**Hand-over after the visit: gearmotor builder for vending and office machines**

They need a small permanent-magnet brushed DC motor, 300,000 a year. It goes bare onto their gearboxes, or straight onto a metal bracket in the machine. Motors also come back to their refurbishing depot, mostly with worn brushes. The depot wants to renew these without disturbing the bearings.

**Performance**
- 24 V DC from a fused, reversing driver that gives 2 A at most.
- About 5,000 rpm unloaded and 70 mNm at standstill, both cold.
- 20 mNm continuously on the metal bracket at 25 °C, at 2,700 rpm or more once warm, drawing about 14 W.
- Shaft load: 20 N sideways, halfway between the mounting face and the shaft's tip, and 5 N along it either way.

**Fit**
- Body 30 mm across and 50 mm long. Terminals and anything else at the rear may reach 65 mm from the mounting face.
- Plain 3 mm shaft, standing out 12.5 mm. Locating boss 10 mm across, 2.5 mm high.
- M2.5 screws on a 22 mm circle at 0, 45, 135, 180, 225 and 315°, entering up to 4.5 mm. M2 screws on a 15.5 mm circle at 90 and 270°, entering up to 3.5 mm. No screw may touch the winding.
- Two 2.8 x 0.5 mm terminals to DIN 46244, also fit for soldering. Each takes 50 N of plug force, in or out.
- 170 g at most.

**Surroundings**
Dry and indoors, with no sealing asked. Both poles insulated from the body. Plastic that carries terminals must be V-0.

**Money**
They pay about €4.80, so we should build it for €3.50.

**Our means**
We have presses, wire forming, moulding, machining, grinding, winding and plating in house. Regular suppliers cover castings in several metals, sintered parts, springs, rubber, magnets, carbon, rolling bearings and electronics.

The designer's answer:

**What the load asks of the motor**

1. **Winding window.** A free speed of 5,000 rpm is 524 rad/s, so 24 V asks for a motor constant near 44 mNm/A. Then 70 mNm takes 1.6 A, which allows about 15 ohms at most. The driver's 2 A asks for at least 12 ohms. I aim for 13.

2. **Shaft load.** The bearings sit 0.8 and 49.2 mm behind the mounting face. The 20 N acts 6.25 mm in front of it, so the front bearing carries 20 x 55.45 / 48.4 = 23 N.

**Field and rotor inside 30 mm**

3. **Ferrite magnets.** Two 130° arcs, 4 mm thick and 24 mm long, face an 18.2 mm iron rotor across a 0.4 mm gap. I estimate 0.166 mWb a pole. The steel tube around them, 1.5 mm thick, then carries 0.166 mWb / (2 x 1.5 x 33.5 mm²) = 1.65 T. Neodymium of the same size would drive it into saturation and costs more, so the price settles this.

4. **Seven slots.** Seven coils of 120 turns make 1,680 conductors: 1,680 x 0.166 mWb / 2π = 44.4 mNm/A. The wire is 0.16 mm. A coil has 8.5 ohms. A brush covers 44° of the commutator and the bars' pitch is 51°, so at least one brush always bridges two bars. Six coils then give 12.75 ohms at the terminals, and five give 10.2 while both brushes bridge. The teeth are 2.1 mm wide. One tooth takes 51.4/130 of a pole's flux, or about 1.6 T over 2.1 x 20 mm.

5. **Sprung magnets.** Glue would need clean bores and curing time. Instead, a key on each shield fills one gap between the magnets, and a wire hairpin in the other presses both arcs against the keys and into the bore. I estimate 11 N, where rotor pull and starting torque ask 7.6 N.

**A body that takes screws and gives up its brushes**

6. **Tube and two castings.** A drawn can would save one joint. Its 1.5 mm floor, though, offers an M2.5 screw only three turns of thread. A cast front shield has blind holes 5 mm deep, with about 4 mm of thread under the countersink. Their posts end 6.0 mm behind the face and the winding begins at 6.4 mm.

7. **Zinc.** Aluminium would take some 20 g off the two shields, but the mass limit doesn't need it. Zinc runs in hot-chamber machines and casts the ball seats, keys and rails in one shot, which serves the cost.

8. **Brushes from the sides.** A brush card inside the rear shield would fit, since commutator radius, brush and spring add up to 3.75 + 5.5 + 3.75 = 13.0 mm. But its brushes stand in the rotor's way at assembly, and renewing them means pulling off the rear bearing. So two moulded holders snap into bays in the rear shield and can be levered out again.

9. **Staked joints.** Each shield has ears that are spread in dovetail notches of the tube, which draws it onto the rim. Six crush ribs on each spigot take up the play. At the rear the ears stand on bridges over the bays.

**Bearings that the price allows**

10. **Bronze bushes.** 23 N on 3 x 4.4 mm is 1.7 MPa. At 0.79 m/s this gives 1.4 MPa·m/s, and oiled bronze bears about 1.8. Ball bearings would add cost for capacity that nobody uses. The bushes are ball-shaped outside and align themselves. A finger spring holds each one and a felt ring oils it.

11. **Thrust.** A steel washer runs on the bush's end face. 5 N on 8.7 mm² at 1.1 m/s is 0.64 MPa·m/s. The force pushes the bush into its cast seat, never against the spring.

12. **Shaft.** Bending at the front bearing is 20 N x 7.05 mm / 2.62 mm³ = 54 MPa, light for hardened 420 stainless.

**Current path**

13. **Terminal and brush guide in one.** One folded brass strip of 0.5 mm forms both. Shoulders and staked spurs clamp the holder's rear wall, so plug force runs straight into it. At the solder eye 50 N gives 50 / (1.6 x 0.5) = 63 MPa. The nylon under the shoulders governs, with 50 / (2 x 0.55 x 0.5) = 91 MPa. The holders are V-0 glass-filled nylon, and each insulates one pole.

14. **Brushes.** Copper-graphite, 2.8 x 2.4 mm, with 3 mm of wear. The spring presses with 0.7 N new and 0.25 N worn. At 0.57 A the face carries about 9 A/cm².

15. **Wiring.** There are no leads inside. A copper braid joins each brush to its guide, and the winding wire runs unbroken through the commutator's hooks.

**Making 300,000 a year**

- Stamped: tube (then rolled shut and plated), laminations, bearing springs, brush guides. The sheets lock into a stack in the die.
- Die-cast in zinc: both shields, the rear one with a slide for each bay.
- Moulded: brush holders and end insulators.
- Formed from wire: shaft (headed, hardened, ground), hairpin, brush springs.
- Small parts: turned brass spacers, die-cut felts and oil slinger.
- Bought: magnets, bushes, brushes with braids, commutator, slot film, enamelled wire, thrust washers.

**Assembly**

1. Press the stack onto the shaft's knurl, up to the shoulder.
2. Add the end insulators, slot film and commutator. Wind, fuse the hooks, varnish, balance and skim.
3. Add slinger and spacers. Pick washers for 0.3 mm of end play.
4. Stake bush, felt and finger spring into each shield.
5. Stake the front shield to the tube. Slide in magnets and hairpin, then magnetise.
6. Guide the rotor in from the rear. Put on the rear shield and back each bridge through its empty bay while the ears are spread.
7. Load the holders, snap them in, run in and test.

For service, lever out a holder and snap in a loaded one. The bearings stay closed.

**Check against the brief**

| Target | Verdict |
|---|---|
| 5,000 rpm free | To be tested, as the flux is an estimate; (24 - 0.05 x 12.75) / 0.0444 = 526 rad/s, 5,020 rpm |
| 70 mNm at standstill, cold | To be tested for the same reason; 24 / 12.75 = 1.88 A gives 84 mNm, less 2 for friction. If speed or torque is off, turns and wire must change |
| Driver limit 2 A | Missed at standstill in some rotor positions: 24 / 12.75 = 1.9 A, but while both brushes bridge two bars each, five coils remain, and 24 V / 10.2 ohms = 2.4 A. The driver must hold this at 2 A, which still gives over 70 mNm |
| 20 mNm continuous, 2,700 rpm warm | To be tested; estimate 3,000 rpm, winding at 126 °C, only 4 K below the class B limit of the slot film. If it runs hotter, the film must be of a higher class |
| About 14 W | To be tested; 24 x 0.57 = 13.7 W |
| 20 N across, 5 N along | Bush wear met by calculation for each alone. To be tested: both at once at full speed heat the same bush with (23 x 0.79 + 5 x 1.1) / 13.2 = 1.8 MPa·m/s, its whole limit, and the 23 N wedges its ball inward with up to 23 x 0.59 / 3.45 = 3.9 N, where the weakest finger spring gives 3 N; at 3 / 0.23 = 13 N/mm it makes up the other 0.9 N once the ball has yielded by 0.07 mm. Failing that, the front bush must be longer or its spring stiffer |
| 30 x 50 mm body, 65 mm overall | Met; rear boss ends at 52.5 mm, terminals at 57.5 mm |
| Shaft, boss, screws | Met with thread-forming screws, as the holes are plain; both hole depths exceed the screws' reach by 0.5 mm |
| Terminals, 50 N | Size met; holding force to be tested in moist, warm nylon, and the shoulders widened if it gives. An eye takes the solder; whether the holder stands the heat is to be tested |
| 170 g | Met by calculation; the pieces add up to about 148 g; weigh the first samples |
| Insulated poles, V-0 | Met by layout and material; insulation to be tested |
| Brush renewal | Met by layout; lever force to be tested |
| €3.50 | Not costed, which must be done before release; ferrite, bronze bushes, zinc and stamped parts serve it |

**Trade-offs I accept**

- The winding has little thermal reserve. In still air I expect only 15 mNm continuously, and a warm cabinet lowers the rating. Protection against a lasting stall is missed: there is no thermal cut-out, and a stalled motor overheats even below 2 A. Before release the buyer must confirm that the driver switches off a lasting stall, which the brief doesn't promise, or the motor needs a cut-out of its own. That has yet to be worked out: it must carry 0.57 A in a housing at 85 °C, yet trip at the 24 V / 18 ohms = 1.3 A or less of a hot stall. Either must be tested on a jammed rotor, cold and hot.
- A hot motor starts weaker, at roughly 50 mNm.
- Wire fills about 56% of each lined slot, near the upper end for a flyer winder.
- The tube works close to saturation.
- The holders' barbs have sloping backs and let go at an estimated 55 N, sooner if a lead is tugged sideways. This stays open: if a tug test frees a holder, the backs must slope less. The barbs' ledge is narrow, and the holder's mould has shut-off faces under 2° that will wear.
- The brush windows are open to dust, and brush life is unproven.

design.py (build123d, millimetres) builds the pieces and their assembly, and ends with product, the parts list, where each made piece names the folder of its shop programs. Its other words: bodies: what moves as one, the first standing still; joins: how the copies of a body hold; joints: a tree, each at 0 in the pose drawn; flexible: thin and springy; followers: pushed along until they touch; springs: their two ends; cables: drawn only; order: each copy with the way it comes from, and how far; show: about six seconds of the product at work; stands: false if it is held, hung or bolted down; mounted: what a wall, door or bench holds; set: formed after fitting; in_place: wound, tied or threaded where it sits; carries: the load of its use; yearly: how many are made in a year; spec: the ratings, loads, sizes and flows of such a product; drives: what moves each axis; tools: tool points with their payload. Part 1 of 2:

FILE: design.py
"""Permanent-magnet brushed DC motor, 30 x 50 mm, 24 V, with two brush holders that snap in from the sides."""

import functools
import math

from build123d import *


# Pieces lie with z along the shaft and y along the brushes. The rear shield and the holders count z inward from the rear face.

# Body
BODY_R, BODY_L = 15, 50
ROLL = 35
DRAFT, FIT_DRAFT, CORE_DRAFT = 1, 0.6, 2
TIGHT = 0.02  # a staked or sprung face presses so far into its mate

# Tube
TUBE_AT, TUBE_L = 3, 33.5
TUBE_T = 1.5
BORE_R = BODY_R - TUBE_T
NOTCH_W, NOTCH_DEPTH, NOTCH_FLARE, NOTCH_CORNER = 5.4, 3, 0.6, 0.6
SEAM_AT, SEAM_GAP = 205, 0.06  # the seam lies underneath, over a magnet, where little flux crosses it
DOVETAIL_WAYS, DOVETAIL_PITCH = (1, -1, 1), 10
DOVETAIL_L, DOVETAIL_NECK, DOVETAIL_HEAD, DOVETAIL_CORNER = 1.8, 3.4, 5, 0.5

# Both shields
PLATE_T = 1.6
BOSS_R, BOSS_H, BOSS_CHAMFER, BOSS_HOLE_R = 5, 2.5, 0.5, 2.2  # pilot of 10; the rear shield has the same
SPIGOT_R, SPIGOT_IN_R, SPIGOT_LEAD = BORE_R - 0.02, 12, 0.4
CRUSH_RIBS, CRUSH_R, CRUSH_ANGLE, CRUSH_L = 6, BORE_R + 0.04, 3, 2  # the tube shaves them, and so grips the spigot without play
EAR_T, EAR_L, EAR_R = 1.1, 2.5, 14.8
KEY_L, KEY_T = 3, 1.05  # stands between the magnets
HUB_R, HUB_H = 6.8, 3.4
STAKES, STAKE_W, STAKE_OVER, STAKE_T = 4, 1.4, 0.4, 0.3  # hub metal pushed over the bearing spring

# Front shield
FRONT_EDGE = 1
MOUNT_R, MOUNT_ANGLES = 11, (0, 45, 135, 180, 225, 315)  # PCD 22
MOUNT_D, MOUNT_SINK = 2.35, 3.3  # for M2.5 thread-forming screws, driven 4.5 deep at most
INNER_R, INNER_ANGLES = 7.75, (90, 270)  # holes 15.5 apart
INNER_D, INNER_SINK = 1.9, 2.9  # for M2 thread-forming screws, driven 3.5 deep at most
MOUNT_DEPTH, INNER_DEPTH = 5, 4  # blind, so that no screw reaches the winding
POST_R, POST_FLOOR = 2.5, 1  # behind each hole
GROOVE_W, GROOVE_FLOOR, GROOVE_END = 4.6, 11.4, 12.8  # way for the staking punch
FIELD_R0, FIELD_R1, FIELD_ANGLE, FIELD_DEPTH = 6.4, 9, 120, 0.2  # sunk field of the maker's mark

# Rear shield
REAR_L, REAR_EDGE = BODY_L - TUBE_AT - TUBE_L, 0.8
BAY_W, BAY_CORNER = 20.4, 1  # opening for a brush holder
RAIL_AT, RAIL_H = 1.5, 1.6
SEAT_Y, CATCH_Y = 7, 2.5  # a holder's foot, and the ledge that it snaps under
BRIDGE_IN_R = 10  # over each bay the spigot is a bridge of 3.4 x 3.1, which bears 700 N at its lug
PAD_X0, PAD_X1, PAD_L = 4.8, 7.8, 1  # two pads on each bridge carry the front of the holder's roof

HOLDER_PLAY, HOLDER_LEAD = 0.04, 0.4  # beside legs and rail tips; lead-in at the foot
ROOF_R, RIB_T = 13.3, 1.2
WINDOW_W, WINDOW_AT, WINDOW_FLOOR = 7.6, 5, 12
DIMPLE_X, DIMPLE_AT, DIMPLE_D, DIMPLE_FLOOR = 7, 9.3, 1, 12.6
WEDGE_L = 6.2  # so far the holder has the taper of its bay and rails, and sits in them without play
LEG_T, LEG_AT, LEG_END, LEG_LEAD = 1.1, 6.8, 0.3, 0.6
BARB, BARB_L, BARB_Y = 0.38, 5, 2.3  # a leg bends by 1.1 % and presses with 9 N as it goes in
BARB_ANGLE = 55  # its back draws the holder onto floor and pads; it locks only at a friction of 0.7, and lets go at about 55 N (friction 0.3)
CHEEK_L, LIP_X, LIP_T, LIP_TOP = 3.7, 1.1, 0.6, 9.3  # two ribs are hot-staked over the guide's front corners

# Brush guide with its tag
BRUSH_AT = 7.2
GUIDE_T, GUIDE_BEND, GUIDE_W, GUIDE_L, GUIDE_TOP = 0.5, 0.4, 3.9, 3.5, 12.6
GUIDE_FOOT, GUIDE_SEAM = 4.4, 0.1
GUIDE_SLIT, RELIEF = 0.8, 0.4  # the rim is open at the seam and beside each bend
CAP_W, CAP_L = 0.9, 2.3  # tab that is bent over the spring once the brush is in
LUG_Y, LUG_W, LUG_END = 11.4, 1, 3  # the braid is welded to it
TAG_W, TAG_L, TAG_LEAD = 2.8, 7.5, 0.4  # tab 2.8 x 0.5, DIN 46244
EYE_W, EYE_L, EYE_AT = 1.2, 2, 2.6
SPUR_W, SPUR_L, SPUR_NOTCH = 0.6, 0.6, 0.3  # staked out of the tag's edges; they bear the plug's push
TAG_SHOULDER = 1.3  # in the holder the tag is as wide as the guide; its shoulders bear the plug's pull in line, 90 MPa at 50 N
TAG_Y = GUIDE_TOP + GUIDE_BEND
GUIDE_RIM = TAG_Y + GUIDE_T
CAP_BLANK = math.pi / 2 * (GUIDE_BEND + GUIDE_T / 2) + CAP_L
GUIDE_SEAT = BRUSH_AT - GUIDE_L / 2
TAG_ROOT = -(GUIDE_L / 2 + GUIDE_BEND + 0.3)
TAG_TIP = -(BRUSH_AT + TAG_L)

# Brush and spring
BRUSH_W, BRUSH_T, BRUSH_L, BRUSH_WEAR = 2.8, 2.4, 5.5, 3
SPRING_D, SPRING_WIRE, SPRING_COILS, SPRING_FREE = 2.2, 0.2, 12, 8.5  # 0.7 N new, 0.25 N worn
BRAID_D, BRAID_Y, BRAID_ROOT_L = 0.5, 8.4, 0.8  # the tamped root is stiff, and runs in the guide's slit
BRAID_LOOP = 2  # so far it swings aside: it is 9.4 long, and a worn brush needs 7.9
SLIT_END = BRAID_Y - BRAID_D / 2 - BRUSH_WEAR  # stops a worn brush, and keeps a new one in the loose holder

# Magnets
MAGNET_AT, MAGNET_L, MAGNET_IN_R, MAGNET_ANGLE = 9, 24, 9.5, 130
MAGNET_PLAY = 0.25  # at each end, so that the shields never clamp the ferrite
GAP_ANGLE = 180 - MAGNET_ANGLE
HAIRPIN_WIRE, HAIRPIN_LEG, HAIRPIN_FREE = 1.4, 18, 10  # presses both magnets against the keys with 11 N
HAIRPIN_AT = MAGNET_AT + MAGNET_L - 0.2  # it is pushed in bow first
HAIRPIN_SEAT = math.radians(GAP_ANGLE / 2) - math.asin(HAIRPIN_WIRE / (2 * BORE_R - HAIRPIN_WIRE))  # legs lie between magnet and tube
HAIRPIN_X, HAIRPIN_R = ((BORE_R - HAIRPIN_WIRE / 2) * f(HAIRPIN_SEAT) for f in (math.cos, math.sin))

# Bearings
BALL_R, BEARING_L, BEARING_AT = 3.5, 5, 0.8  # ball 7 h9 in a seat 7 H10
SEAT_FLOOR = BEARING_AT - BEARING_L / 2 - 0.1
FELT_T, FELT_IN_R, FELT_R = 1.2, 3.3, 4.95
CLIP_AT, CLIP_T, CLIP_IN_R, CLIP_R = PLATE_T + FELT_T, 0.1, 2.7, 5.55  # the ball lifts the fingers by 0.23, and they press with 7 N
FINGERS, FINGER_GAP, FINGER_ROOT_R, FINGER_EYE = 8, 0.5, 4.45, 1
WASHER_T, WASHER_IN_R, WASHER_R = 0.3, 1.53, 3  # DIN 988; steel on the oiled bronze runs at 0.64 MPa m/s under 5 N, and bears 1.8
END_PLAY = 0.3  # set by picking the washers in steps of 0.1

# Shaft
SHAFT_D, SHAFT_OUT, SHAFT_NOSE = 3, 12.5, 0.9
JOURNAL_D = SHAFT_D - 0.01  # 3 f6
KNURL_D, STACK_BORE, KNURL_LEAD = 3.15, 3.1, 0.6  # a straight knurl, its crests ground to size after hardening; the stack is pressed on it
SEAT_D = SHAFT_D + 0.02  # for the commutator and both spacers
SHOULDER_D, SHOULDER_L = 3.7, 0.6  # the stack stops on it, and all else on the stack
SHAFT_END = BODY_L + BOSS_H - 0.3

# Armature
SLOTS, COIL_SPAN, TURNS = 7, 3, 120
PITCH = 360 / SLOTS
STACK_AT, SHEETS, SHEET_T, STACK_R = 11, 40, 0.5, 9.1
STACK_L = SHEETS * SHEET_T
TOOTH_W, TOOTH_NECK, SLOT_MOUTH, SLOT_ROOT, SLOT_CORNER = 2.1, 7.7, 1.3, 0.8, 0.6
LOCK_R, LOCK_D, LOCK_H = 8.05, 1, 0.25  # a peg in each tooth locks into the pit of the next sheet
STAR_T, STAR_R, STAR_MOUTH, SLEEVE_R, SLEEVE_L = 0.8, 8.95, 0.9, 2.5, 5.75  # the wire rides in on the stars, clear of the tooth tips
LINER_T, LINER_PLAY, LINER_EDGE = 0.19, 0.01, 3.15  # polyester film lines each slot through both stars, and reaches past the tooth tips
COIL_L = STACK_L + 2 * STAR_T
LAYER_Y = 6.35  # between the two coil sides of a slot
HEAD_R0, HEAD_R1, HEAD_H, HEAD_OVER = 4, 7.6, 3.8, 14  # end turns climb from the lower layer to the upper, as one bundle
WIRE_D = 0.18  # 0.16 with its enamel; it fills a little over half of a lined slot
SPACER_R, SPACER_CHAMFER = 2.5, 0.2
SLINGER_IN_R, SLINGER_R, SLINGER_T = 1.55, 4, 0.25  # the rear spacer clamps it to the commutator, so that no oil creeps under it
THRUST_AT = BEARING_AT + BEARING_L / 2 + END_PLAY / 2
SPACER_AT = THRUST_AT + WASHER_T
SPACER_L = STACK_AT - SLEEVE_L - SPACER_AT
SLINGER_AT = BODY_L - SPACER_AT - SPACER_L - SLINGER_T

# Commutator, bought from a commutator maker, who moulds it in one copper shell, slits it and turns the track
COMM_AT = STACK_AT + STACK_L + SLEEVE_L
COMM_L, COMM_R = SLINGER_AT - COMM_AT, 3.75
COMM_BORE = SEAT_D - 0.01  # the fit only centres it, as the phenolic bears no more; dog, insulator and spacer hold it
BAR_T, BAR_GAP, BAR_FROM = 0.55, 0.3, 1.2
UNDERCUT = 0.3  # the resin lies so deep between the bars
BAR_ANGLE = PITCH - math.degrees(BAR_GAP / (COMM_R - BAR_T / 2))
ANCHOR_NECK, ANCHOR_HEAD, ANCHOR_R = 0.7, 1.4, 2.5  # a dovetail holds each bar in the resin from end to end
HOOK_W, HOOK_T, HOOK_AT, HOOK_END = 0.8, 0.45, 0.4, 2.4  # drawn as fused: pressed shut on the wire
DOG_W, DOG_L, DOG_PLAY = 1.2, 0.8, 0.04  # enters a notch of the insulator, and times the bars to the slots within a degree
SPRING_L = TAG_Y - COMM_R - BRUSH_L

UP = (Align.CENTER, Align.CENTER, Align.MIN)
HALF_TURNS = (Rot(0, 0, 0), Rot(0, 0, 180))


def lean(length, angle=DRAFT):
    return length * math.tan(math.radians(angle))


def polar(r, angle):
    return r * math.cos(math.radians(angle)), r * math.sin(math.radians(angle))


def over_teeth(r):
    return [polar(r, 90 + (k + 0.5) * PITCH) for k in range(SLOTS)]


def both_sides(half):
    """An outline that is symmetric about its second axis, from the corners of one half."""
    return [*half, *((-c[0], *c[1:]) for c in reversed(half) if c[0])]


def outline(corners, plane=Plane.XY):
    """A sketch through corners (u, v) or (u, v, radius)."""
    with BuildSketch() as sketch:
        Polygon(*[c[:2] for c in corners], align=None)
        for u, v, radius in (c for c in corners if len(c) == 3):
            fillet(sketch.vertices().sort_by_distance((u, v, 0))[0], radius)
    return plane * sketch.sketch


def sector(r0, r1, angle):
    """A piece of a ring, centred on +x."""
    with BuildSketch() as sketch:
        Circle(r1)
        Circle(r0, mode=Mode.SUBTRACT)
        Polygon((0, 0), polar(2 * r1, -angle / 2), (2 * r1, 0), polar(2 * r1, angle / 2), align=None, mode=Mode.INTERSECT)
    return sketch.sketch


def level(y):
    """The plane across the brushes at y, with x and z as its axes."""
    return Plane.XZ.offset(-y)


def radial(corners, r0, r1):
    """A patch of a ring round +y with radial walls; its corners are (arc length on the body, z)."""
    low = r0 * math.cos(max(abs(c[0]) for c in corners) / BODY_R) - 0.1
    with BuildPart() as patch:
        loft([outline([(y * math.tan(s / BODY_R), *rest) for s, *rest in corners], level(y)) for y in (low, r1 + 0.1)], ruled=True)
        Cylinder(r1, 3 * BODY_L, mode=Mode.INTERSECT)
        Cylinder(r0, 3 * BODY_L, mode=Mode.SUBTRACT)
    return patch.part


def drafted(corners, y0, y1, draft, datum=None):
    """A block along y; corners(grow) is its outline in x and z, which grows by the draft from the datum upward."""
    with BuildPart() as block:
        loft([outline(corners(lean(y - (y0 if datum is None else datum), draft)), level(y)) for y in (y0, y1)], ruled=True)
    return block.part


def ring(r0, r1, height):
    with BuildPart() as part:
        with BuildSketch():
            Circle(r1)
            Circle(r0, mode=Mode.SUBTRACT)
        extrude(amount=height)
    return part.part


# ---- Stator


def notch_corners(rim, inward):
    """A dovetail notch in the tube's rim at z = rim."""
    return both_sides([(NOTCH_W / 2, rim), (NOTCH_W / 2 + NOTCH_FLARE, rim + inward * NOTCH_DEPTH, NOTCH_CORNER)])


def seam_corners(side):
    """One edge of the seam, as (arc length, z); side 1 ends the sheet, -1 begins it. Dovetails reach across it in turn."""
    gap, corners = side * SEAM_GAP / 2, []
    for k, reach in enumerate(DOVETAIL_WAYS):
        z, slim = TUBE_L / 2 + (k - 1) * DOVETAIL_PITCH, reach * gap
        tail = [(-gap, DOVETAIL_NECK / 2 - 1.5 * slim, DOVETAIL_CORNER + slim), (reach * DOVETAIL_L - gap, DOVETAIL_HEAD / 2 - 1.5 * slim, DOVETAIL_CORNER - slim)]
        corners += [(s, z - w, r) for s, w, r in tail] + [(s, z + w, r) for s, w, r in reversed(tail)]
    return [(-gap, 0), *corners, (-gap, TUBE_L)]


def make_tube():
    with BuildPart() as tube:
        add(ring(BORE_R, BODY_R, TUBE_L))
        for rim, inward in ((0, 1), (TUBE_L, -1)):
            with Locations(*HALF_TURNS):
                add(radial(notch_corners(rim, inward), BORE_R - 0.5, BODY_R + 0.5), mode=Mode.SUBTRACT)
        add(radial(seam_corners(1) + seam_corners(-1)[::-1], BORE_R - 0.5, BODY_R + 0.5), rotation=(0, 0, SEAM_AT), mode=Mode.SUBTRACT)
    return tube.part


def bearing_room():
    """Shaft hole, ball seat, felt chamber and the ledge of the bearing spring."""
    relief = 2.7
    with BuildPart() as room:
        with BuildSketch(Plane.XZ):
            with BuildLine():
                seat = RadiusArc((relief, BEARING_AT - math.sqrt(BALL_R**2 - relief**2)), (BALL_R, BEARING_AT), -BALL_R)
                Polyline(seat @ 1, (BALL_R + 0.2, PLATE_T), (FELT_R + 0.05, PLATE_T), (FELT_R + 0.1, CLIP_AT), (CLIP_R + 0.05, CLIP_AT), (CLIP_R + 0.05, HUB_H - 0.3),
                         (CLIP_R + 0.3, HUB_H + 0.075), (0, HUB_H + 0.075), (0, -BOSS_H), (BOSS_HOLE_R + 0.1, -BOSS_H), (BOSS_HOLE_R, SEAT_FLOOR), (relief - 0.1, SEAT_FLOOR), seat @ 0)
            make_face()
        revolve(axis=Axis.Z)
    return room.part


def boss_corners():
    return [(0, -BOSS_H), (BOSS_R - BOSS_CHAMFER, -BOSS_H), (BOSS_R, BOSS_CHAMFER - BOSS_H), (BOSS_R, 0, 0.3)]


def spigot_corners(root, end):
    r = SPIGOT_R - lean(end - root)
    return [(BODY_R, root), (SPIGOT_R, root), (r, end - SPIGOT_LEAD), (r - SPIGOT_LEAD / 2, end), (SPIGOT_IN_R, end)]


def crush_ribs(root):
    inner, full = SPIGOT_R - 0.3, root + CRUSH_L
    with BuildPart() as rib:
        revolve(outline([(inner, root - 0.1), (CRUSH_R, root - 0.1), (CRUSH_R, full - 0.8), (SPIGOT_R - 0.1, full + 0.4), (inner, full + 0.4)], Plane.XZ), axis=Axis.Z, revolution_arc=CRUSH_ANGLE)
    return [Rot(0, 0, 360 * k / CRUSH_RIBS - CRUSH_ANGLE / 2) * rib.part for k in range(CRUSH_RIBS)]


def lug(root, staked):
    """Two ears with a ramp between them. Staking spreads the ears hard against the flanks of the tube's dovetail notch, which draws the shield onto the rim."""
    outer = NOTCH_W / 2 + (TIGHT if staked else -0.02)
    spread = NOTCH_FLARE * EAR_L / NOTCH_DEPTH if staked else -0.05
    inner_spread = spread if staked else -0.1
    with BuildPart() as part:
        for side in (1, -1):
            ear = [(outer - EAR_T, root), (outer, root), (outer + spread, root + EAR_L), (outer - EAR_T + inner_spread, root + EAR_L)]
            add(radial([(side * s, z) for s, z in ear], BORE_R - 0.6, EAR_R))
        end = root + NOTCH_DEPTH - 0.05
        extrude(outline([(BORE_R - 0.8, root), (BORE_R - 0.3, root), (EAR_R - 0.2, root + EAR_L - 0.1), (EAR_R - 0.2, end), (BORE_R - 0.8, end)], Plane.YZ), amount=NOTCH_W / 2 - 0.75, both=True)
    return part.part


def magnet_key(root):
    half = BODY_R * math.radians(GAP_ANGLE / 2) - 0.02
    inner, foot, tip, slope = SPIGOT_IN_R + 0.05, root - 0.5, root + KEY_L, lean(KEY_L, CORE_DRAFT)
    with BuildPart() as key:
        revolve(outline([(inner, foot), (inner + KEY_T, foot), (inner + KEY_T - slope, tip), (inner + slope, tip)], Plane.XZ), axis=Axis.Z)
        add(radial(both_sides([(half, foot - 1), (half, tip - 0.6), (half - 0.9, tip + 0.3)]), inner - 1, BORE_R), mode=Mode.INTERSECT)
    return key.part


def stake_hub(shield):
    """The hub's rim, pushed over the bearing spring in four places."""
    top = CLIP_AT + CLIP_T + STAKE_T
    with BuildPart() as part:
        add(shield)
        with PolarLocations(CLIP_R + 0.05, STAKES, start_angle=45):
            with Locations((0, 0, top)):
                Box(2 * STAKE_OVER, STAKE_W, STAKE_T, align=(Align.CENTER, Align.CENTER, Align.MAX))
                Box(2 * STAKE_OVER + 0.2, STAKE_W, HUB_H - top, align=UP, mode=Mode.SUBTRACT)
    return part.part


def screw_hole(d, sink, depth):
    with BuildPart() as hole:
        cone = (sink - d) / 2
        revolve(outline([(0, 0), (sink / 2, 0), (d / 2, cone), (d / 2 - lean(depth - cone, FIT_DRAFT), depth), (0, depth)], Plane.XZ), axis=Axis.Z)
    return hole.part


def mount_post():
    top = MOUNT_DEPTH + POST_FLOOR
    with BuildPart() as post:
        revolve(outline([(0, PLATE_T - 0.2), (POST_R + 0.6, PLATE_T - 0.2), (POST_R, PLATE_T + 0.4, 0.8), (POST_R - lean(top - PLATE_T, CORE_DRAFT), top, 0.4), (0, top)], Plane.XZ), axis=Axis.Z)
    return post.part


def inner_post():
    """Behind an inner screw hole and the floor of the groove next to it."""
    def corners(g):
        side, back, wide = POST_R - 0.4 - g, GROOVE_FLOOR - 1.3 + g, GROOVE_W / 2 + 1.3 - g
        return both_sides([(side, HUB_R - 0.85 + g, 1.5), (side, back, 0.6), (wide, back, 0.6), (wide, SPIGOT_IN_R + 0.5)])

    top = INNER_DEPTH + POST_FLOOR
    with BuildPart() as post:
        steps = ((PLATE_T - 0.1, -0.45), (PLATE_T + 0.35, 0), (top, lean(top - PLATE_T, CORE_DRAFT)))
        loft([outline(corners(g), Plane.XY.offset(z)) for z, g in steps], ruled=True)
    return post.part


def make_front_shield(staked=True):
    end = MAGNET_AT - MAGNET_PLAY
    with BuildPart() as shield:
        skin = [*boss_corners(), (BODY_R - lean(TUBE_AT), 0, FRONT_EDGE), *spigot_corners(TUBE_AT, end)]
        inside = [(SPIGOT_IN_R - lean(end - PLATE_T, CORE_DRAFT), PLATE_T, 0.5), (HUB_R + 0.1, PLATE_T, 0.5), (HUB_R, HUB_H), (0, HUB_H)]
        revolve(outline(skin + inside, Plane.XZ), axis=Axis.Z)
        add(crush_ribs(TUBE_AT))
        # Posts behind the screw holes, tied to the rim
        with Locations(*[polar(MOUNT_R - 0.05, a) for a in MOUNT_ANGLES]):
            add(mount_post())
        with Locations(*HALF_TURNS):
            add(inner_post())
        add(bearing_room(), mode=Mode.SUBTRACT)
        with Locations(*[polar(MOUNT_R, a) for a in MOUNT_ANGLES]):
            add(screw_hole(MOUNT_D, MOUNT_SINK, MOUNT_DEPTH), mode=Mode.SUBTRACT)
        with Locations(*[polar(INNER_R, a) for a in INNER_ANGLES]):
            add(screw_hole(INNER_D, INNER_SINK, INNER_DEPTH), mode=Mode.SUBTRACT)
        extrude(sector(FIELD_R0, FIELD_R1, FIELD_ANGLE), amount=FIELD_DEPTH, dir=(0, 0, 1), mode=Mode.SUBTRACT)
        with Locations(*HALF_TURNS):
            add(punch_groove(), mode=Mode.SUBTRACT)
            add(lug(TUBE_AT, staked))
        add(magnet_key(end), rotation=(0, 0, -90))
    return stake_hub(shield.part) if staked else shield.part


def punch_groove():
    with BuildPart() as groove:
        ends = ((0, GROOVE_FLOOR), (TUBE_AT, GROOVE_END))
        loft([outline(both_sides([(GROOVE_W / 2 - lean(z), y), (GROOVE_W / 2 - lean(z), BODY_R + 1)]), Plane.XY.offset(z)) for z, y in ends], ruled=True)
    return groove.part


def rear_skin():
    """Outside of the rear end, shared by the shield and the holders."""
    return (BODY_R - lean(REAR_L, FIT_DRAFT), 0, REAR_EDGE)


def roof_pads():
    with BuildPart() as pads:
        for side in (1, -1):
            add(drafted(lambda g: [(side * x, z) for x, z in ((PAD_X0 + g, REAR_L - PAD_L + g), (PAD_X1 - g, REAR_L - PAD_L + g), (PAD_X1 - g, REAR_L + 1), (PAD_X0 + g, REAR_L + 1))], 0, BODY_R, DRAFT, SEAT_Y))
        Cylinder(ROOF_R, 3 * REAR_L, mode=Mode.INTERSECT)
    return pads.part


def holder_bay(top=BODY_R + 1):
    """The side opening for one brush holder, with a rail on each side and two pads in front."""
    half = BAY_W / 2
    with BuildPart() as bay:
        add(drafted(lambda g: both_sides([(half + g, HUB_H - g, BAY_CORNER), (half + g, REAR_L + g)]), CATCH_Y, top, FIT_DRAFT))
        add(drafted(lambda g: both_sides([(half + g, -1), (half + g, RAIL_AT + g), (half - RAIL_H + g, RAIL_AT + g, 0.5), (half - RAIL_H + g, HUB_H + 1)]), SEAT_Y, top, FIT_DRAFT, CATCH_Y))
        add(roof_pads(), mode=Mode.SUBTRACT)
    return bay.part


def ledge(z):
    """Where the ledge for the barbs lies, at a depth z."""
    return CATCH_Y + 0.02 + lean(z, CORE_DRAFT)


def rear_core(end):
    """The room between the two bays, which goes on beside the hub as two pockets, and the bore of the bridges."""
    pad = REAR_L - PAD_L - 0.5
    with BuildPart() as core:
        revolve(outline([(0, HUB_H), (HUB_R, HUB_H), (HUB_R + 0.1, PLATE_T, 0.5), (SPIGOT_IN_R - lean(end - PLATE_T, CORE_DRAFT), PLATE_T, 0.5), (SPIGOT_IN_R, end), (0, end)], Plane.XZ), axis=Axis.Z)
        extrude(outline(both_sides([(ledge(z), z) for z in (0, end + 1)]), Plane.YZ), amount=BODY_R, both=True, mode=Mode.INTERSECT)
        revolve(outline([(0, pad), (BRIDGE_IN_R - lean(end - pad, CORE_DRAFT), pad), (BRIDGE_IN_R, end), (0, end)], Plane.XZ), axis=Axis.Z)
    return core.part


def make_rear_shield(staked=True):
    end = BODY_L - MAGNET_AT - MAGNET_L - MAGNET_PLAY
    with BuildPart() as shield:
        revolve(outline([*boss_corners(), rear_skin(), *spigot_corners(REAR_L, end), (0, end)], Plane.XZ), axis=Axis.Z)
        add(crush_ribs(REAR_L))
        with Locations(*HALF_TURNS):
            add(lug(REAR_L, staked))
            add(holder_bay(), mode=Mode.SUBTRACT)
        add(rear_core(end), mode=Mode.SUBTRACT)
        add(bearing_room(), mode=Mode.SUBTRACT)
        add(magnet_key(end), rotation=(0, 0, 90))
    return stake_hub(shield.part) if staked else shield.part


def make_magnet():
    with BuildPart() as magnet:
        extrude(sector(MAGNET_IN_R, BORE_R, MAGNET_ANGLE), amount=MAGNET_L, dir=(0, 0, 1))
        chamfer(magnet.edges().filter_by(Axis.Z).sort_by_distance((0, 0, MAGNET_L / 2))[:2], 0.8)
        chamfer(magnet.edges().filter_by(GeomType.CIRCLE), 0.3)
    return magnet.part


def make_magnet_spring():
    with BuildPart() as spring:
        with BuildLine(Plane.YZ):
            Line((HAIRPIN_R, 0), (HAIRPIN_R, HAIRPIN_LEG))
            RadiusArc((HAIRPIN_R, HAIRPIN_LEG), (-HAIRPIN_R, HAIRPIN_LEG), -HAIRPIN_R)
            Line((-HAIRPIN_R, HAIRPIN_LEG), (-HAIRPIN_R, 0))
        with BuildSketch():
            with Locations((0, HAIRPIN_R)):
                Circle(HAIRPIN_WIRE / 2)
        sweep()
    return spring.part


def make_bearing():
    """Ball-shaped outside, so that it lines itself up with the shaft."""
    with BuildPart() as bearing:
        Sphere(BALL_R)
        Cylinder(BALL_R - 0.05, BEARING_L, mode=Mode.INTERSECT)
        Cylinder(SHAFT_D / 2, BEARING_L, mode=Mode.SUBTRACT)
        chamfer(bearing.edges().filter_by(GeomType.CIRCLE).filter_by(lambda e: e.radius < SHAFT_D / 2 + 0.01), 0.3)
    return bearing.part


def make_bearing_spring():
    with BuildPart() as clip:
        with BuildSketch():
            Circle(CLIP_R)
            Circle(CLIP_IN_R, mode=Mode.SUBTRACT)
            with PolarLocations(FINGER_ROOT_R, FINGERS):
                Circle(FINGER_EYE / 2, mode=Mode.SUBTRACT)
                Rectangle(FINGER_ROOT_R / 2, FINGER_GAP, align=(Align.MAX, Align.CENTER), mode=Mode.SUBTRACT)
        extrude(amount=CLIP_T)
    return clip.part


def make_oil_felt():
    return ring(FELT_IN_R, FELT_R, FELT_T)


# ---- Brush gear


def holder_back(y):
    """Where the holder's rear face lies, at a height y."""
    return lean(y - CATCH_Y, FIT_DRAFT)


def wedge_section(y, lead=0):
    """The rear of the holder at a height y: it widens outward as the bay does, and its grooves narrow as the rails do."""
    g = lean(y - CATCH_Y, FIT_DRAFT)
    grow = g - lead
    side, neck = BAY_W / 2 + grow, BAY_W / 2 - RAIL_H - HOLDER_PLAY + g - lead / 2
    return outline(both_sides([(side, holder_back(y)), (side, RAIL_AT + grow), (neck, RAIL_AT + grow, 0.3), (neck, HUB_H - grow), (side, HUB_H - grow, BAY_CORNER), (side, WEDGE_L)]), level(y))


def holder_block():
    """A wedge with a groove on each side for the shield's rails, and ahead of it the block of roof and legs."""
    half = BAY_W / 2 - HOLDER_PLAY
    with BuildPart() as block:
        loft([wedge_section(SEAT_Y, HOLDER_LEAD), wedge_section(SEAT_Y + 2 * HOLDER_LEAD), wedge_section(BODY_R + 1)], ruled=True)
        add(drafted(lambda g: both_sides([(half + g, WEDGE_L), (half + g, REAR_L + g)]), LEG_END, BODY_R + 1, -FIT_DRAFT, CATCH_Y))
    return block.part


def holder_skin():
    with BuildPart() as skin:
        revolve(outline([(0, 0), rear_skin(), (BODY_R, REAR_L), (0, REAR_L)], Plane.XZ), axis=Axis.Z)
    return skin.part


def holder_window(top=BODY_R + 1):
    return drafted(lambda g: both_sides([(WINDOW_W / 2 + g, WINDOW_AT - g, 0.5), (WINDOW_W / 2 + g, REAR_L + 1)]), WINDOW_FLOOR, top, DRAFT)


def guide_room(end=REAR_L + 1):
    """The guide's seat between the cheeks, and the stepped slot in which its tag lies without play."""
    with BuildPart() as room:
        with Locations((0, SEAT_Y, GUIDE_SEAT)):
            Box(GUIDE_W, GUIDE_RIM + 0.2 - SEAT_Y, end - GUIDE_SEAT, align=(Align.CENTER, Align.MIN, Align.MIN))
        steps = [(TAG_W / 2, 0), (TAG_W / 2, TAG_SHOULDER), (GUIDE_W / 2, TAG_SHOULDER), (GUIDE_W / 2, GUIDE_SEAT)]
        extrude(outline(both_sides(steps), level(TAG_Y)), amount=GUIDE_T, dir=(0, 1, 0))
        mouth = [(TAG_Y, WINDOW_AT - 0.8), (TAG_Y - 0.2, WINDOW_AT), (TAG_Y - 0.2, GUIDE_SEAT), (GUIDE_RIM + 0.2, GUIDE_SEAT), (GUIDE_RIM + 0.2, WINDOW_AT), (GUIDE_RIM, WINDOW_AT - 0.8)]
        extrude(outline(mouth, Plane.YZ), amount=GUIDE_W / 2, both=True)
    return room.part


def barb_section(side, z):
    """Crest and sloping back of a barb, which presses on the ledge's corner."""
    wall, fall = BAY_W / 2, 1 / math.tan(math.radians(BARB_ANGLE))
    on_ledge = ledge(z) + 2 * TIGHT
    corners = [(wall - 0.4, LEG_END), (wall + BARB, LEG_END), (wall + BARB, on_ledge - BARB * fall), (wall - 0.4, on_ledge + 0.4 * fall)]
    return outline([(side * x, y) for x, y in corners], Plane.XY.offset(z))


def leg_leads():
    """What the lead-ins take off the legs' feet: along the whole outer edge, up to the barb's crest, and in front."""
    foot, crest = BAY_W / 2 - HOLDER_PLAY - LEG_LEAD, BAY_W / 2 + BARB
    with BuildPart() as leads:
        for side in (1, -1):
            ramp = [(foot, LEG_END), (crest, BARB_Y), (crest + 1, BARB_Y), (crest + 1, 0), (foot, 0)]
            extrude(outline([(side * x, y) for x, y in ramp]), amount=REAR_L + 1, dir=(0, 0, 1))
        extrude(outline([(LEG_END, REAR_L - LEG_LEAD), (LEG_END + 2 * LEG_LEAD, REAR_L + 0.1), (LEG_END, REAR_L + 0.1)], Plane.YZ), amount=BODY_R, both=True)
    return leads.part


def guide_lips(staked):
    """A rib on the end of each cheek; staked, it lies over the guide's front corner."""
    inner, front, end, corner = GUIDE_W / 2, GUIDE_SEAT + GUIDE_L, GUIDE_SEAT + CHEEK_L, GUIDE_BEND + GUIDE_T
    with BuildPart() as lips:
        with BuildSketch(level(SEAT_Y)):
            for side in (1, -1):
                if staked:
                    lip = [(inner + 0.6, front - corner), (inner + 0.6, end), (inner, front + LIP_T), (LIP_X, front + LIP_T, 0.25), (LIP_X, front - corner)]
                else:
                    lip = [(inner + 0.9, end - 0.1), (inner + 0.8, end + 0.95, 0.2), (inner, end + 0.95), (inner, end - 0.1)]
                add(outline([(side * x, *rest) for x, *rest in lip]))
            with Locations((0, BRUSH_AT)):
                RectangleRounded(GUIDE_W, GUIDE_L, corner, mode=Mode.SUBTRACT)
        extrude(amount=SEAT_Y - LIP_TOP)
    return lips.part


def make_brush_holder(staked=True):
    half, wall = BAY_W / 2 - HOLDER_PLAY, GUIDE_SEAT - 0.1
    with BuildPart() as room:
        add(drafted(lambda g: both_sides([(half + 1, wall - g), (half + 1, LEG_AT + g), (half - LEG_T + g, LEG_AT + g), (half - LEG_T + g, REAR_L + 1)]), 0, BODY_R, -FIT_DRAFT, WINDOW_FLOOR))
        add(drafted(lambda g: both_sides([(half - RAIL_H - RIB_T + g, RAIL_AT - g, 0.4), (half - RAIL_H - RIB_T + g, HUB_H + 0.3 + g, 0.4)]), 0, BODY_R, -DRAFT, SEAT_Y))
        Cylinder(ROOF_R, 3 * REAR_L, mode=Mode.INTERSECT)
        fillet([e for f in room.faces().filter_by(GeomType.CYLINDER) if f.center().Y > ROOF_R - 1 for e in f.edges()], 0.35)
    with BuildPart() as holder:
        add(holder_block())
        add(holder_skin(), mode=Mode.INTERSECT)
        add(room.part, mode=Mode.SUBTRACT)
        Box(BAY_W + 2, 2 * SEAT_Y, 2 * LEG_AT, mode=Mode.SUBTRACT)
        # Cheeks that hold the guide
        cheek, outer, under = GUIDE_W / 2 + RIB_T, WINDOW_W / 2 + RIB_T, WINDOW_FLOOR - RIB_T
        cheeks = both_sides([(cheek, SEAT_Y), (cheek + 0.1, under, 0.4), (outer, under, 0.4), (outer + 0.1, ROOF_R)])
        extrude(outline(cheeks, Plane.XY.offset(GUIDE_SEAT - 0.5)), amount=CHEEK_L + 0.5, dir=(0, 0, 1))
        add(holder_window(), mode=Mode.SUBTRACT)
        add(guide_room(), mode=Mode.SUBTRACT)
        add(guide_lips(staked))
        # Barbs on the two legs
        for side in (1, -1):
            loft([barb_section(side, (LEG_AT + REAR_L + end * BARB_L) / 2) for end in (-1, 1)], ruled=True)
        add(leg_leads(), mode=Mode.SUBTRACT)
        with BuildSketch(level(DIMPLE_FLOOR)):
            with Locations((DIMPLE_X, DIMPLE_AT), (-DIMPLE_X, DIMPLE_AT)):
                Circle(DIMPLE_D / 2)
        extrude(amount=-3, mode=Mode.SUBTRACT)
    return holder.part


def elbow(plane, at, way, width):
    """A quarter bend on top of the guide's wall, whose middle lies at `at` in the plane; it turns toward `way`."""
    with BuildPart() as bend:
        with BuildSketch(plane):
            with Locations((at + way * (GUIDE_BEND + GUIDE_T / 2), GUIDE_TOP)):
                add(sector(GUIDE_BEND, GUIDE_BEND + GUIDE_T, 90), rotation=90 + 45 * way)
        extrude(amount=width / 2, both=True)
    return bend.part


def make_brush_guide(staked=True):
    corner = GUIDE_BEND + GUIDE_T
    flat_x, flat_z = GUIDE_W / 2 - corner, GUIDE_L / 2 - corner
    with BuildPart() as guide:
        with BuildSketch(level(GUIDE_RIM)):
            RectangleRounded(GUIDE_W, GUIDE_L, corner)
            RectangleRounded(GUIDE_W - 2 * GUIDE_T, GUIDE_L - 2 * GUIDE_T, GUIDE_BEND, mode=Mode.SUBTRACT)
            Rectangle(GUIDE_SEAM, GUIDE_L, align=(Align.CENTER, Align.MIN), mode=Mode.SUBTRACT)
        extrude(amount=GUIDE_RIM - GUIDE_FOOT)
        with Locations((0, SLIT_END, 0)):
            Box(GUIDE_SLIT, GUIDE_RIM, GUIDE_L, align=(Align.CENTER, Align.MIN, Align.MIN), mode=Mode.SUBTRACT)
        # Reliefs beside the bends of tag and cap, and their roots
        with BuildSketch(level(GUIDE_TOP - RELIEF / 2)):
            Polygon((-GUIDE_W, -GUIDE_L), (GUIDE_W, -GUIDE_L), (GUIDE_W, flat_z), (0, flat_z), (0, -flat_z), (-GUIDE_W, -flat_z), align=None)
        extrude(amount=-GUIDE_L, mode=Mode.SUBTRACT)
        with BuildSketch(level(GUIDE_TOP)):
            with Locations((0, -(GUIDE_L - GUIDE_T) / 2)):
                Rectangle(2 * flat_x, GUIDE_T)
            with Locations(((GUIDE_W - GUIDE_T) / 2, 0)):
                Rectangle(GUIDE_T, CAP_W)
        extrude(amount=RELIEF)
        # A strip of one front flap stays straight, as the lug for the braid
        with Locations((0, LUG_Y, flat_z - RELIEF / 2)):
            Box(GUIDE_W, LUG_W + 2 * RELIEF, GUIDE_L, align=(Align.MAX, Align.CENTER, Align.MIN), mode=Mode.SUBTRACT)
        with Locations((-GUIDE_W / 2, LUG_Y, 0)):
            Box(GUIDE_T, LUG_W, LUG_END, align=(Align.MIN, Align.CENTER, Align.MIN))
        # Cap over the spring; it stands upright until the brush is in
        if staked:
            add(elbow(Plane.XY, (GUIDE_W - GUIDE_T) / 2, -1, CAP_W))
            with Locations((flat_x, TAG_Y, 0)):
                Box(CAP_L, GUIDE_T, CAP_W, align=(Align.MAX, Align.MIN, Align.CENTER))
        else:
            with Locations((GUIDE_W / 2, GUIDE_TOP, 0)):
                Box(GUIDE_T, CAP_BLANK, CAP_W, align=(Align.MAX, Align.MIN, Align.CENTER))
        # Tag: shoulders and spurs clamp the holder's rear wall between them
        add(elbow(Plane.ZY, -(GUIDE_L - GUIDE_T) / 2, -1, 2 * flat_x))
        shoulder, face = TAG_SHOULDER - BRUSH_AT, holder_back(TAG_Y + GUIDE_T / 2) + TIGHT - BRUSH_AT
        wide = [(flat_x, TAG_ROOT), (GUIDE_W / 2, TAG_ROOT - corner), (GUIDE_W / 2, shoulder), (TAG_W / 2, shoulder)]
        edge = [(TAG_W / 2, face), (TAG_W / 2 + SPUR_W, face), (TAG_W / 2 + SPUR_W, face - SPUR_L), (TAG_W / 2 - SPUR_NOTCH, face - SPUR_L),
                (TAG_W / 2, face - SPUR_L * (1 + 2 * SPUR_W / SPUR_NOTCH))]
        with BuildSketch(level(TAG_Y)):
            add(outline(both_sides([(flat_x, -GUIDE_L / 2 - GUIDE_BEND), *wide, *(edge if staked else []), (TAG_W / 2, TAG_TIP + TAG_LEAD), (TAG_W / 2 - TAG_LEAD, TAG_TIP)])))
            with Locations((0, TAG_TIP + EYE_AT)):
                SlotOverall(EYE_L, EYE_W, rotation=90, mode=Mode.SUBTRACT)
        extrude(amount=-GUIDE_T)
    return guide.part


def make_brush():
    with BuildPart() as brush:
        with BuildSketch(level(COMM_R + BRUSH_L)) as section:
            Rectangle(BRUSH_W, BRUSH_T)
            chamfer(section.vertices(), 0.3)
        extrude(amount=BRUSH_L + 1)
        Cylinder(COMM_R, 2 * BRUSH_T, mode=Mode.SUBTRACT)
        with Locations((0, BRAID_Y, BRUSH_T / 2)):
            Cylinder(BRAID_D / 2, BRAID_ROOT_L, align=UP)
    return brush.part


def make_brush_spring():
    return ring(SPRING_D / 2 - SPRING_WIRE, SPRING_D / 2, SPRING_L)


# ---- Rotor


def make_shaft():
    journal, seat, shoulder, knurl = JOURNAL_D / 2, SEAT_D / 2, SHOULDER_D / 2, KNURL_D / 2
    with BuildPart() as shaft:
        section = [(0, -SHAFT_OUT), (journal, -SHAFT_OUT, SHAFT_NOSE), (journal, SPACER_AT - 0.2), (seat, SPACER_AT), (seat, STACK_AT - SHOULDER_L),
                   (shoulder, STACK_AT - SHOULDER_L), (shoulder, STACK_AT), (knurl, STACK_AT), (knurl, STACK_AT + STACK_L), (seat, STACK_AT + STACK_L + KNURL_LEAD),
                   (seat, BODY_L - SPACER_AT), (journal, BODY_L - SPACER_AT + 0.2), (journal, SHAFT_END - 0.4), (journal - 0.3, SHAFT_END), (0, SHAFT_END)]
        revolve(outline(section, Plane.XZ), axis=Axis.Z)
    return shaft.part


def by_tooth(along, off):
    """A point in the slot on +y, measured along the tooth beside it and off that tooth's middle."""
    s, c = math.sin(math.radians(PITCH / 2)), math.cos(math.radians(PITCH / 2))
    return along * s - off * c, along * c + off * s


def slot_wall(inset=0):
    """Root and corner of the slot on +y, moved inward by inset."""
    off = TOOTH_W / 2 + inset
    return [(0, off / math.sin(math.radians(PITCH / 2)), SLOT_ROOT - inset), (*by_tooth(TOOTH_NECK - inset, off), SLOT_CORNER - inset)]


def slot_lip(mouth, inset=0):
    """Where the underside of the tooth's head reaches a mouth of this width."""
    half = math.radians(PITCH / 2)
    return mouth / 2, (TOOTH_NECK - inset - mouth / 2 * math.sin(half)) / math.cos(half)


def slot_corners(mouth=SLOT_MOUTH):
    return both_sides([*slot_wall(), (*slot_lip(mouth), 0.25), (mouth / 2, STACK_R + 0.4)])


def star(radius, mouth=SLOT_MOUTH):
    with BuildSketch() as sketch:
        Circle(radius)
        Circle(STACK_BORE / 2, mode=Mode.SUBTRACT)
        with PolarLocations(0, SLOTS):
            add(outline(slot_corners(mouth)), mode=Mode.SUBTRACT)
    return sketch.sketch


def make_lamination():
    with BuildPart() as sheet:
        extrude(star(STACK_R), amount=SHEET_T)
        with Locations(*over_teeth(LOCK_R)):
            Cylinder((LOCK_D + TIGHT) / 2, SHEET_T + LOCK_H, align=UP)
            Cylinder(LOCK_D / 2, LOCK_H, align=UP, mode=Mode.SUBTRACT)
    return sheet.part


def make_end_lamination():
    """Every fortieth sheet has holes in place of pegs, and so ends a stack."""
    with BuildPart() as sheet:
        extrude(star(STACK_R), amount=SHEET_T)
        with Locations(*over_teeth(LOCK_R)):
            Cylinder(LOCK_D / 2, SHEET_T, align=UP, mode=Mode.SUBTRACT)
    return sheet.part


def make_end_insulator():
    """A star that covers the stack's end, with a peg into each tooth's pit and a notched sleeve over the shaft."""
    bore, room, deep = STACK_BORE / 2, SHOULDER_D / 2 + 0.05, SHOULDER_L + 0.05
    with BuildPart() as insulator:
        extrude(star(STAR_R, STAR_MOUTH), amount=STAR_T)
        sleeve = [(bore, 0), (SLEEVE_R + 0.7, 0), (SLEEVE_R + 0.7, STAR_T), (SLEEVE_R + lean(SLEEVE_L), STAR_T, 0.4), (SLEEVE_R, SLEEVE_L), (bore, SLEEVE_L)]
        revolve(outline(sleeve, Plane.XZ), axis=Axis.Z)
        revolve(outline([(0, 0), (room + 0.05, 0), (room, deep), (bore, deep + 0.3), (0, deep + 0.3)], Plane.XZ), axis=Axis.Z, mode=Mode.SUBTRACT)
        with Locations((0, 0, SLEEVE_L - DOG_L - 0.1)):
            Box(DOG_W + DOG_PLAY, STAR_R, SLEEVE_L, align=(Align.CENTER, Align.MIN, Align.MIN), mode=Mode.SUBTRACT)
        with Locations(*over_teeth(LOCK_R)):
            Cone(LOCK_D / 2 - 0.08, LOCK_D / 2 - 0.01, LOCK_H - 0.02, align=(Align.CENTER, Align.CENTER, Align.MAX))
    return insulator.part


def make_slot_liner():
    outer, inner = ([*slot_wall(inset), by_tooth(TOOTH_NECK - inset, LINER_EDGE)] for inset in (LINER_PLAY, LINER_PLAY + LINER_T))
    with BuildPart() as liner:
        extrude(outline(both_sides(outer + inner[::-1])), amount=COIL_L / 2, both=True)
    return liner.part


def head_radius(angle):
    return HEAD_R0 + (HEAD_R1 - HEAD_R0) * angle / (COIL_SPAN * PITCH)


def make_coil():
    """All turns as one bundle: down the lower layer of one slot, and back in the upper layer three slots on."""
    inset, span = LINER_T + 2 * LINER_PLAY, COIL_SPAN * PITCH
    slot = outline(both_sides([*slot_wall(inset), (0, (TOOTH_NECK - inset) / math.cos(math.radians(PITCH / 2)), 2)]))
    width = (HEAD_R1 - HEAD_R0) / COIL_SPAN - 0.05
    angles = [-HEAD_OVER + (span + 2 * HEAD_OVER) * k / 12 for k in range(13)]
    with BuildPart() as head:
        with BuildSketch():
            with BuildLine():
                inner, outer = (Spline(*[polar(head_radius(a) + off, 90 + a) for a in angles]) for off in (-width / 2, width / 2))
                Line(inner @ 0, outer @ 0)
                Line(inner @ 1, outer @ 1)
            make_face()
        extrude(amount=HEAD_H + 1, dir=(0, 0, 1))
        revolve(outline([(SLEEVE_R + 0.5, 0), (STACK_R - 0.7, 0), (STACK_R - 0.7, HEAD_H, 3), (SLEEVE_R + 0.5, HEAD_H, 1.5)], Plane.XZ), axis=Axis.Z, mode=Mode.INTERSECT)
    with BuildPart() as coil:
        for turn, align, y in ((0, Align.MAX, LAYER_Y), (span, Align.MIN, LAYER_Y + 0.05)):
            with BuildSketch(Plane.XY.rotated((0, 0, turn))):
                add(slot)
                with Locations((0, y)):
                    Rectangle(STACK_R, STACK_R, align=(Align.CENTER, align), mode=Mode.INTERSECT)
            extrude(amount=COIL_L / 2, both=True)
        end_turns = Pos(0, 0, COIL_L / 2) * head.part
        add(end_turns)
        mirror(end_turns, about=Plane.XY)
    return coil.part


@functools.cache
def make_commutator_bar():
    under, top = COMM_R - BAR_T, COMM_R + WIRE_D + HOOK_T
    with BuildPart() as bar:
        with BuildSketch(Plane.XY.offset(BAR_FROM)):
            add(sector(under, COMM_R, BAR_ANGLE), rotation=90)
            add(outline(both_sides([(ANCHOR_NECK / 2, under + 0.05), (ANCHOR_HEAD / 2, ANCHOR_R)])))
        extrude(amount=COMM_L - BAR_FROM)
        # Hook, folded back over the coil ends
        with BuildSketch(Plane.YZ):
            add(outline([(under + 0.1, HOOK_END), (under + 0.1, HOOK_AT, HOOK_T), (top, HOOK_AT, HOOK_T), (top - WIRE_D, HOOK_END, 0.15)]))
            with Locations((COMM_R + WIRE_D / 2, HOOK_AT + HOOK_T + WIRE_D)):
                SlotOverall(2 * WIRE_D, WIRE_D, rotation=90, mode=Mode.SUBTRACT)
        extrude(amount=HOOK_W / 2, both=True)
    return bar.part


def make_commutator_hub():
    r, bore = COMM_R - UNDERCUT, COMM_BORE / 2
    with BuildPart() as hub:
        revolve(outline([(bore + 0.3, 0), (r - 0.3, 0), (r, 0.3), (r, COMM_L), (bore, COMM_L), (bore, 0.3)], Plane.XZ), axis=Axis.Z)
        dog = both_sides([(DOG_W / 2, 0), (DOG_W / 2, 0.3 - DOG_L), (DOG_W / 2 - 0.3, -DOG_L)])
        extrude(outline(dog, level(bore + 0.35)), amount=SLEEVE_R - bore - 0.2, dir=(0, 1, 0))
        with PolarLocations(0, SLOTS):
            add(make_commutator_bar(), mode=Mode.SUBTRACT)
    return hub.part


def make_spacer():
    with BuildPart() as spacer:
        add(ring(SHAFT_D / 2, SPACER_R, SPACER_L))
        chamfer(spacer.faces().sort_by(Axis.Z)[-1].edges(), SPACER_CHAMFER)
    return spacer.part


def make_oil_slinger():
    return ring(SLINGER_IN_R, SLINGER_R, SLINGER_T)


def make_thrust_washer():
    return ring(WASHER_IN_R, WASHER_R, WASHER_T)

# ---- Places

FRONT = Pos(0, 0, BODY_R) * Rot(0, ROLL, 0) * Location(Plane((0, 0, 0), x_dir=(-1, 0, 0), z_dir=(0, 1, 0)))
REAR = FRONT * Pos(0, 0, BODY_L) * Rot(0, 180, 0)
ENDS = (FRONT, REAR)
HOLDERS = [REAR * turn for turn in HALF_TURNS]
GUIDES = [place * Pos(0, 0, BRUSH_AT) for place in HOLDERS]
TEETH = [FRONT * Rot(0, 0, k * PITCH) for k in range(SLOTS)]

if __name__ == "__main__":
    bearing, clip, felt, washer, magnet = make_bearing(), make_bearing_spring(), make_oil_felt(), make_thrust_washer(), make_magnet()
    holder, guide, brush, spring = make_brush_holder(), make_brush_guide(), make_brush(), make_brush_spring()
    lamination, insulator, coil, bar = make_lamination(), make_end_insulator(), make_coil(), make_commutator_bar()
    liner, spacer = make_slot_liner(), make_spacer()
    assembly = Compound(children=[
        FRONT * Pos(0, 0, TUBE_AT) * make_tube(),  # Tube-1
        FRONT * make_front_shield(),  # Front shield-1
        REAR * make_rear_shield(),  # Rear shield-1
        *[FRONT * Pos(0, 0, MAGNET_AT) * Rot(0, 0, angle) * magnet for angle in (90, 270)],  # Magnet
        FRONT * Pos(-HAIRPIN_X, 0, HAIRPIN_AT) * Rot(0, 180, 0) * make_magnet_spring(),  # Magnet spring-1
        *[end * Pos(0, 0, BEARING_AT) * bearing for end in ENDS],  # Bearing
        *[end * Pos(0, 0, PLATE_T) * felt for end in ENDS],  # Oil felt
        *[end * Pos(0, 0, CLIP_AT) * clip for end in ENDS],  # Bearing spring
        *[place * holder for place in HOLDERS],  # Brush holder
        *[place * guide for place in GUIDES],  # Brush guide
        *[place * brush for place in GUIDES],  # Brush
        *[place * Pos(0, TAG_Y, 0) * Rot(90, 0, 0) * spring for place in GUIDES],  # Brush spring
        FRONT * make_shaft(),  # Shaft-1
        *[FRONT * Pos(0, 0, STACK_AT + k * SHEET_T) * lamination for k in range(SHEETS - 1)],  # Lamination
        FRONT * Pos(0, 0, STACK_AT + STACK_L - SHEET_T) * make_end_lamination(),  # End lamination-1
        FRONT * Pos(0, 0, STACK_AT) * Rot(0, 180, 0) * insulator,  # End insulator-1
        FRONT * Pos(0, 0, STACK_AT + STACK_L) * insulator,  # End insulator-2
        *[place * Pos(0, 0, STACK_AT + STACK_L / 2) * liner for place in TEETH],  # Slot liner
        *[place * Pos(0, 0, STACK_AT + STACK_L / 2) * coil for place in TEETH],  # Coil
        FRONT * Pos(0, 0, COMM_AT) * make_commutator_hub(),  # Commutator hub-1
        *[place * Pos(0, 0, COMM_AT) * bar for place in TEETH],  # Commutator bar
        *[end * Pos(0, 0, SPACER_AT) * spacer for end in ENDS],  # Spacer
        FRONT * Pos(0, 0, SLINGER_AT) * make_oil_slinger(),  # Oil slinger-1
        *[end * Pos(0, 0, THRUST_AT) * washer for end in ENDS],  # Thrust washer
    ])


def point(place, x, y, z):
    return [round(v, 3) for v in (place * Pos(x, y, z)).position]


def way(place, x, y, z):
    return [round(v, 5) for v in ((place * Pos(x, y, z)).position - place.position).normalized()]


def copies(name, count):
    return [f"{name}-{k + 1}" for k in range(count)]


def braid(k):
    """From its root in the carbon, in a loop that pays out as the brush wears, to the lug."""
    place, x, root, far = GUIDES[k], GUIDE_T - GUIDE_W / 2 + BRAID_D / 2, BRUSH_T / 2 + BRAID_ROOT_L, LUG_END + 1.3
    return {"d": BRAID_D, "finish": "copper", "through": [
        [f"brush {k + 1}", point(place, 0, BRAID_Y, root), way(place, 0, 0, 1)],
        ["stator", point(place, BRAID_LOOP * 0.6, BRAID_Y, far - 0.5), way(place, 3, 1, 2)],
        ["stator", point(place, BRAID_LOOP, LUG_Y - 1.3, far), way(place, 0, 1, 0)],
        ["stator", point(place, BRAID_LOOP * 0.2, LUG_Y, far), way(place, -1, 0, 0)],
        ["stator", point(place, x, LUG_Y, LUG_END - 0.6), way(place, 0, 0, -1)]]}


def coil_link(k):
    """The wire runs unbroken from the end turns of one coil, through the closed hook of bar k, to those of the next."""
    place, side, head = TEETH[k], HOOK_W / 2 + 0.4, STACK_AT + STACK_L + STAR_T + HEAD_H - 0.2
    eye = (COMM_R + WIRE_D / 2, COMM_AT + HOOK_AT + HOOK_T + WIRE_D)
    return {"d": WIRE_D, "finish": "copper", "through": [
        ["rotor", point(place, -2 * side, head_radius(2 * PITCH), head), way(place, 0, -1, 1)],
        ["rotor", point(place, -HOOK_W / 2, *eye), way(place, 1, 0, 0)],
        ["rotor", point(place, HOOK_W / 2, *eye), way(place, 1, 0, 0)],
        ["rotor", point(place, 2 * side, head_radius(PITCH), head), way(place, 0, 1, -2)]]}


FORWARD, REARWARD = way(FRONT, 0, 0, -1), way(FRONT, 0, 0, 1)
OUTWARD = [way(place, 0, 1, 0) for place in HOLDERS]
LAMINATIONS = [*copies("Lamination", SHEETS - 1), "End lamination-1"]
INSULATORS, LINERS, COILS, BARS = copies("End insulator", 2), copies("Slot liner", SLOTS), copies("Coil", SLOTS), copies("Commutator bar", SLOTS)
PRESSED_ON = [*LAMINATIONS, "Commutator hub-1", *copies("Spacer", 2)]
SHIELDS = ("Front shield-1", "Rear shield-1")
COMMUTATOR = f"hook commutator, {SLOTS} dovetailed bars, {2 * COMM_R:g} x {COMM_BORE:g} x {COMM_L:g}, with locating dog, track diamond-turned to 0.005"

product = {
    "name": "Brushed DC motor 30 x 50, 24 V",
    "yearly": 300000,
    "pieces": {
        "Tube": {"folder": "tube", "material": "steel DC01", "finish": "#8c8040 zinc steel"},
        "Front shield": {"folder": "front_shield", "material": "zinc", "finish": "#bfc2c4 zinc", "set": True},
        "Rear shield": {"folder": "rear_shield", "material": "zinc", "finish": "#bfc2c4 zinc", "set": True},
        "Magnet": {"bought": "ferrite arc magnet 27 x 19 x 24, 130 degrees, Y30, radially oriented", "material": "hard ferrite", "finish": "dark grey", "grams": 12.2},
        "Magnet spring": {"folder": "magnet_spring", "material": "spring steel", "finish": "blackened steel", "flexible": True},
        "Bearing": {"bought": "self-aligning sintered bronze bush 3 x 7 x 5, ball sized to h9, oil-soaked", "material": "sintered bronze", "finish": "bronze", "grams": 0.8},
        "Oil felt": {"folder": "oil_felt", "material": "felt", "finish": "cream felt"},
        "Bearing spring": {"folder": "bearing_spring", "material": "stainless spring steel 301", "finish": "stainless steel", "flexible": True},
        "Brush holder": {"folder": "brush_holder", "material": "PA6-GF30 V0", "finish": "black plastic", "set": True},
        "Brush guide": {"folder": "brush_guide", "material": "brass C260", "finish": "brass", "set": True},
        "Brush": {"bought": "copper-graphite motor brush 2.8 x 2.4 x 5.5 with braid, 24 V 2 A", "material": "copper graphite", "finish": "dark brown", "grams": 0.13},
        "Brush spring": {"folder": "brush_spring", "material": "stainless steel 304", "finish": "stainless steel"},
        "Shaft": {"folder": "shaft", "material": "stainless steel 420", "finish": "steel"},
        "Lamination": {"folder": "lamination", "material": "electrical steel M400-50A", "finish": "steel"},
        "End lamination": {"folder": "end_lamination", "material": "electrical steel M400-50A", "finish": "steel"},
        "End insulator": {"folder": "end_insulator", "material": "PBT-GF30", "finish": "cream plastic"},
        # Film and wire come on the roll: the inserter cuts and creases the one as it pushes it into the slot, the winder lays the other
        "Slot liner": {"bought": f"slot insulation, polyester film {LINER_T} x {COIL_L:g}, class B", "material": "PET", "finish": "white plastic", "grams": 0.08},
        "Coil": {"bought": f"enamelled copper wire 0.16, class 180, winding of {TURNS} turns, 8.5 ohm", "material": "copper", "finish": "copper", "grams": 1.9},
        "Commutator hub": {"bought": COMMUTATOR, "material": "bakelite", "finish": "brown plastic", "grams": 0.3},
        "Commutator bar": {"bought": COMMUTATOR, "material": "copper", "finish": "copper", "grams": 0.14},
        "Spacer": {"folder": "spacer", "material": "brass C360", "finish": "brass"},
        "Oil slinger": {"folder": "oil_slinger", "material": "PET", "finish": "white plastic"},
        "Thrust washer": {"bought": "shim ring 3 x 6 x 0.3, steel, DIN 988", "material": "steel strip, cold rolled", "finish": "steel", "grams": 0.05},
    },
    # The thrust washers are captive and free to turn; they count with the rotor
    "bodies": {
        "stator": ["Tube-1", *SHIELDS],
        "rotor": ["Shaft-1", *PRESSED_ON, *INSULATORS, *LINERS, *COILS, *BARS, "Oil slinger-1", *copies("Thrust washer", 2)],
        "brush 1": ["Brush-1"],
        "brush 2": ["Brush-2"],
    },
    "joins": [
        *[[shield, "Tube-1", "stake"] for shield in SHIELDS],
        *[[shield, f"Bearing spring-{k + 1}", "stake"] for k, shield in enumerate(SHIELDS)],
        *[[f"Brush holder-{k}", "Rear shield-1", "snap"] for k in (1, 2)],
        *[[f"Brush guide-{k}", f"Brush holder-{k}", "stake"] for k in (1, 2)],
        *[[*pair, "press"] for pair in zip(LAMINATIONS, LAMINATIONS[1:])],
        *[["Shaft-1", name, "press"] for name in PRESSED_ON],
        *[[coil, liner, "glue"] for coil, liner in zip(COILS, LINERS)],  # trickled varnish bonds the turns to each other and to the liners
        *[[name, end, "tie"] for name in COILS for end in INSULATORS],
    ],
    "joints": [
        {"name": "rotor", "type": "hinge", "on": "stator", "moves": "rotor", "at": point(FRONT, 0, 0, BEARING_AT), "axis": FORWARD},
        *[{"name": f"brush {k + 1}", "type": "slide", "on": "stator", "moves": f"brush {k + 1}", "at": point(GUIDES[k], 0, COMM_R + BRUSH_L / 2, 0), "axis": OUTWARD[k], "range": [-BRUSH_WEAR, 0.5]} for k in (0, 1)],
    ],
    "followers": [{"joint": f"brush {k}", "between": [f"Brush-{k}", *BARS], "toward": -1} for k in (1, 2)],
    "springs": [{"copy": f"Brush spring-{k + 1}", "from": ["stator", point(GUIDES[k], 0, TAG_Y, 0)], "to": [f"brush {k + 1}", point(GUIDES[k], 0, COMM_R + BRUSH_L, 0)]} for k in (0, 1)],
    # 44 mNm/A and 14 ohms; at 24 V, cold: 5000 rpm free, 20 mNm at 0.5 A and 3600 rpm, 70 mNm at stall.
    # The rating holds at 25 C on a metal bracket (8 K/W): 0.57 A, 3000 rpm, winding 126 C, housing 85 C. In still air it gives 15 mNm, at 101 C.
    "drives": [{"joint": "rotor", "by": ["Magnet-1", "Coil-1"], "rated": 0.02, "peak": 0.07, "speed": 30000, "brake": False}],
    "tools": [{"on": "Shaft-1", "at": point(FRONT, 0, 0, -SHAFT_OUT / 2), "payload_kg": 2}],
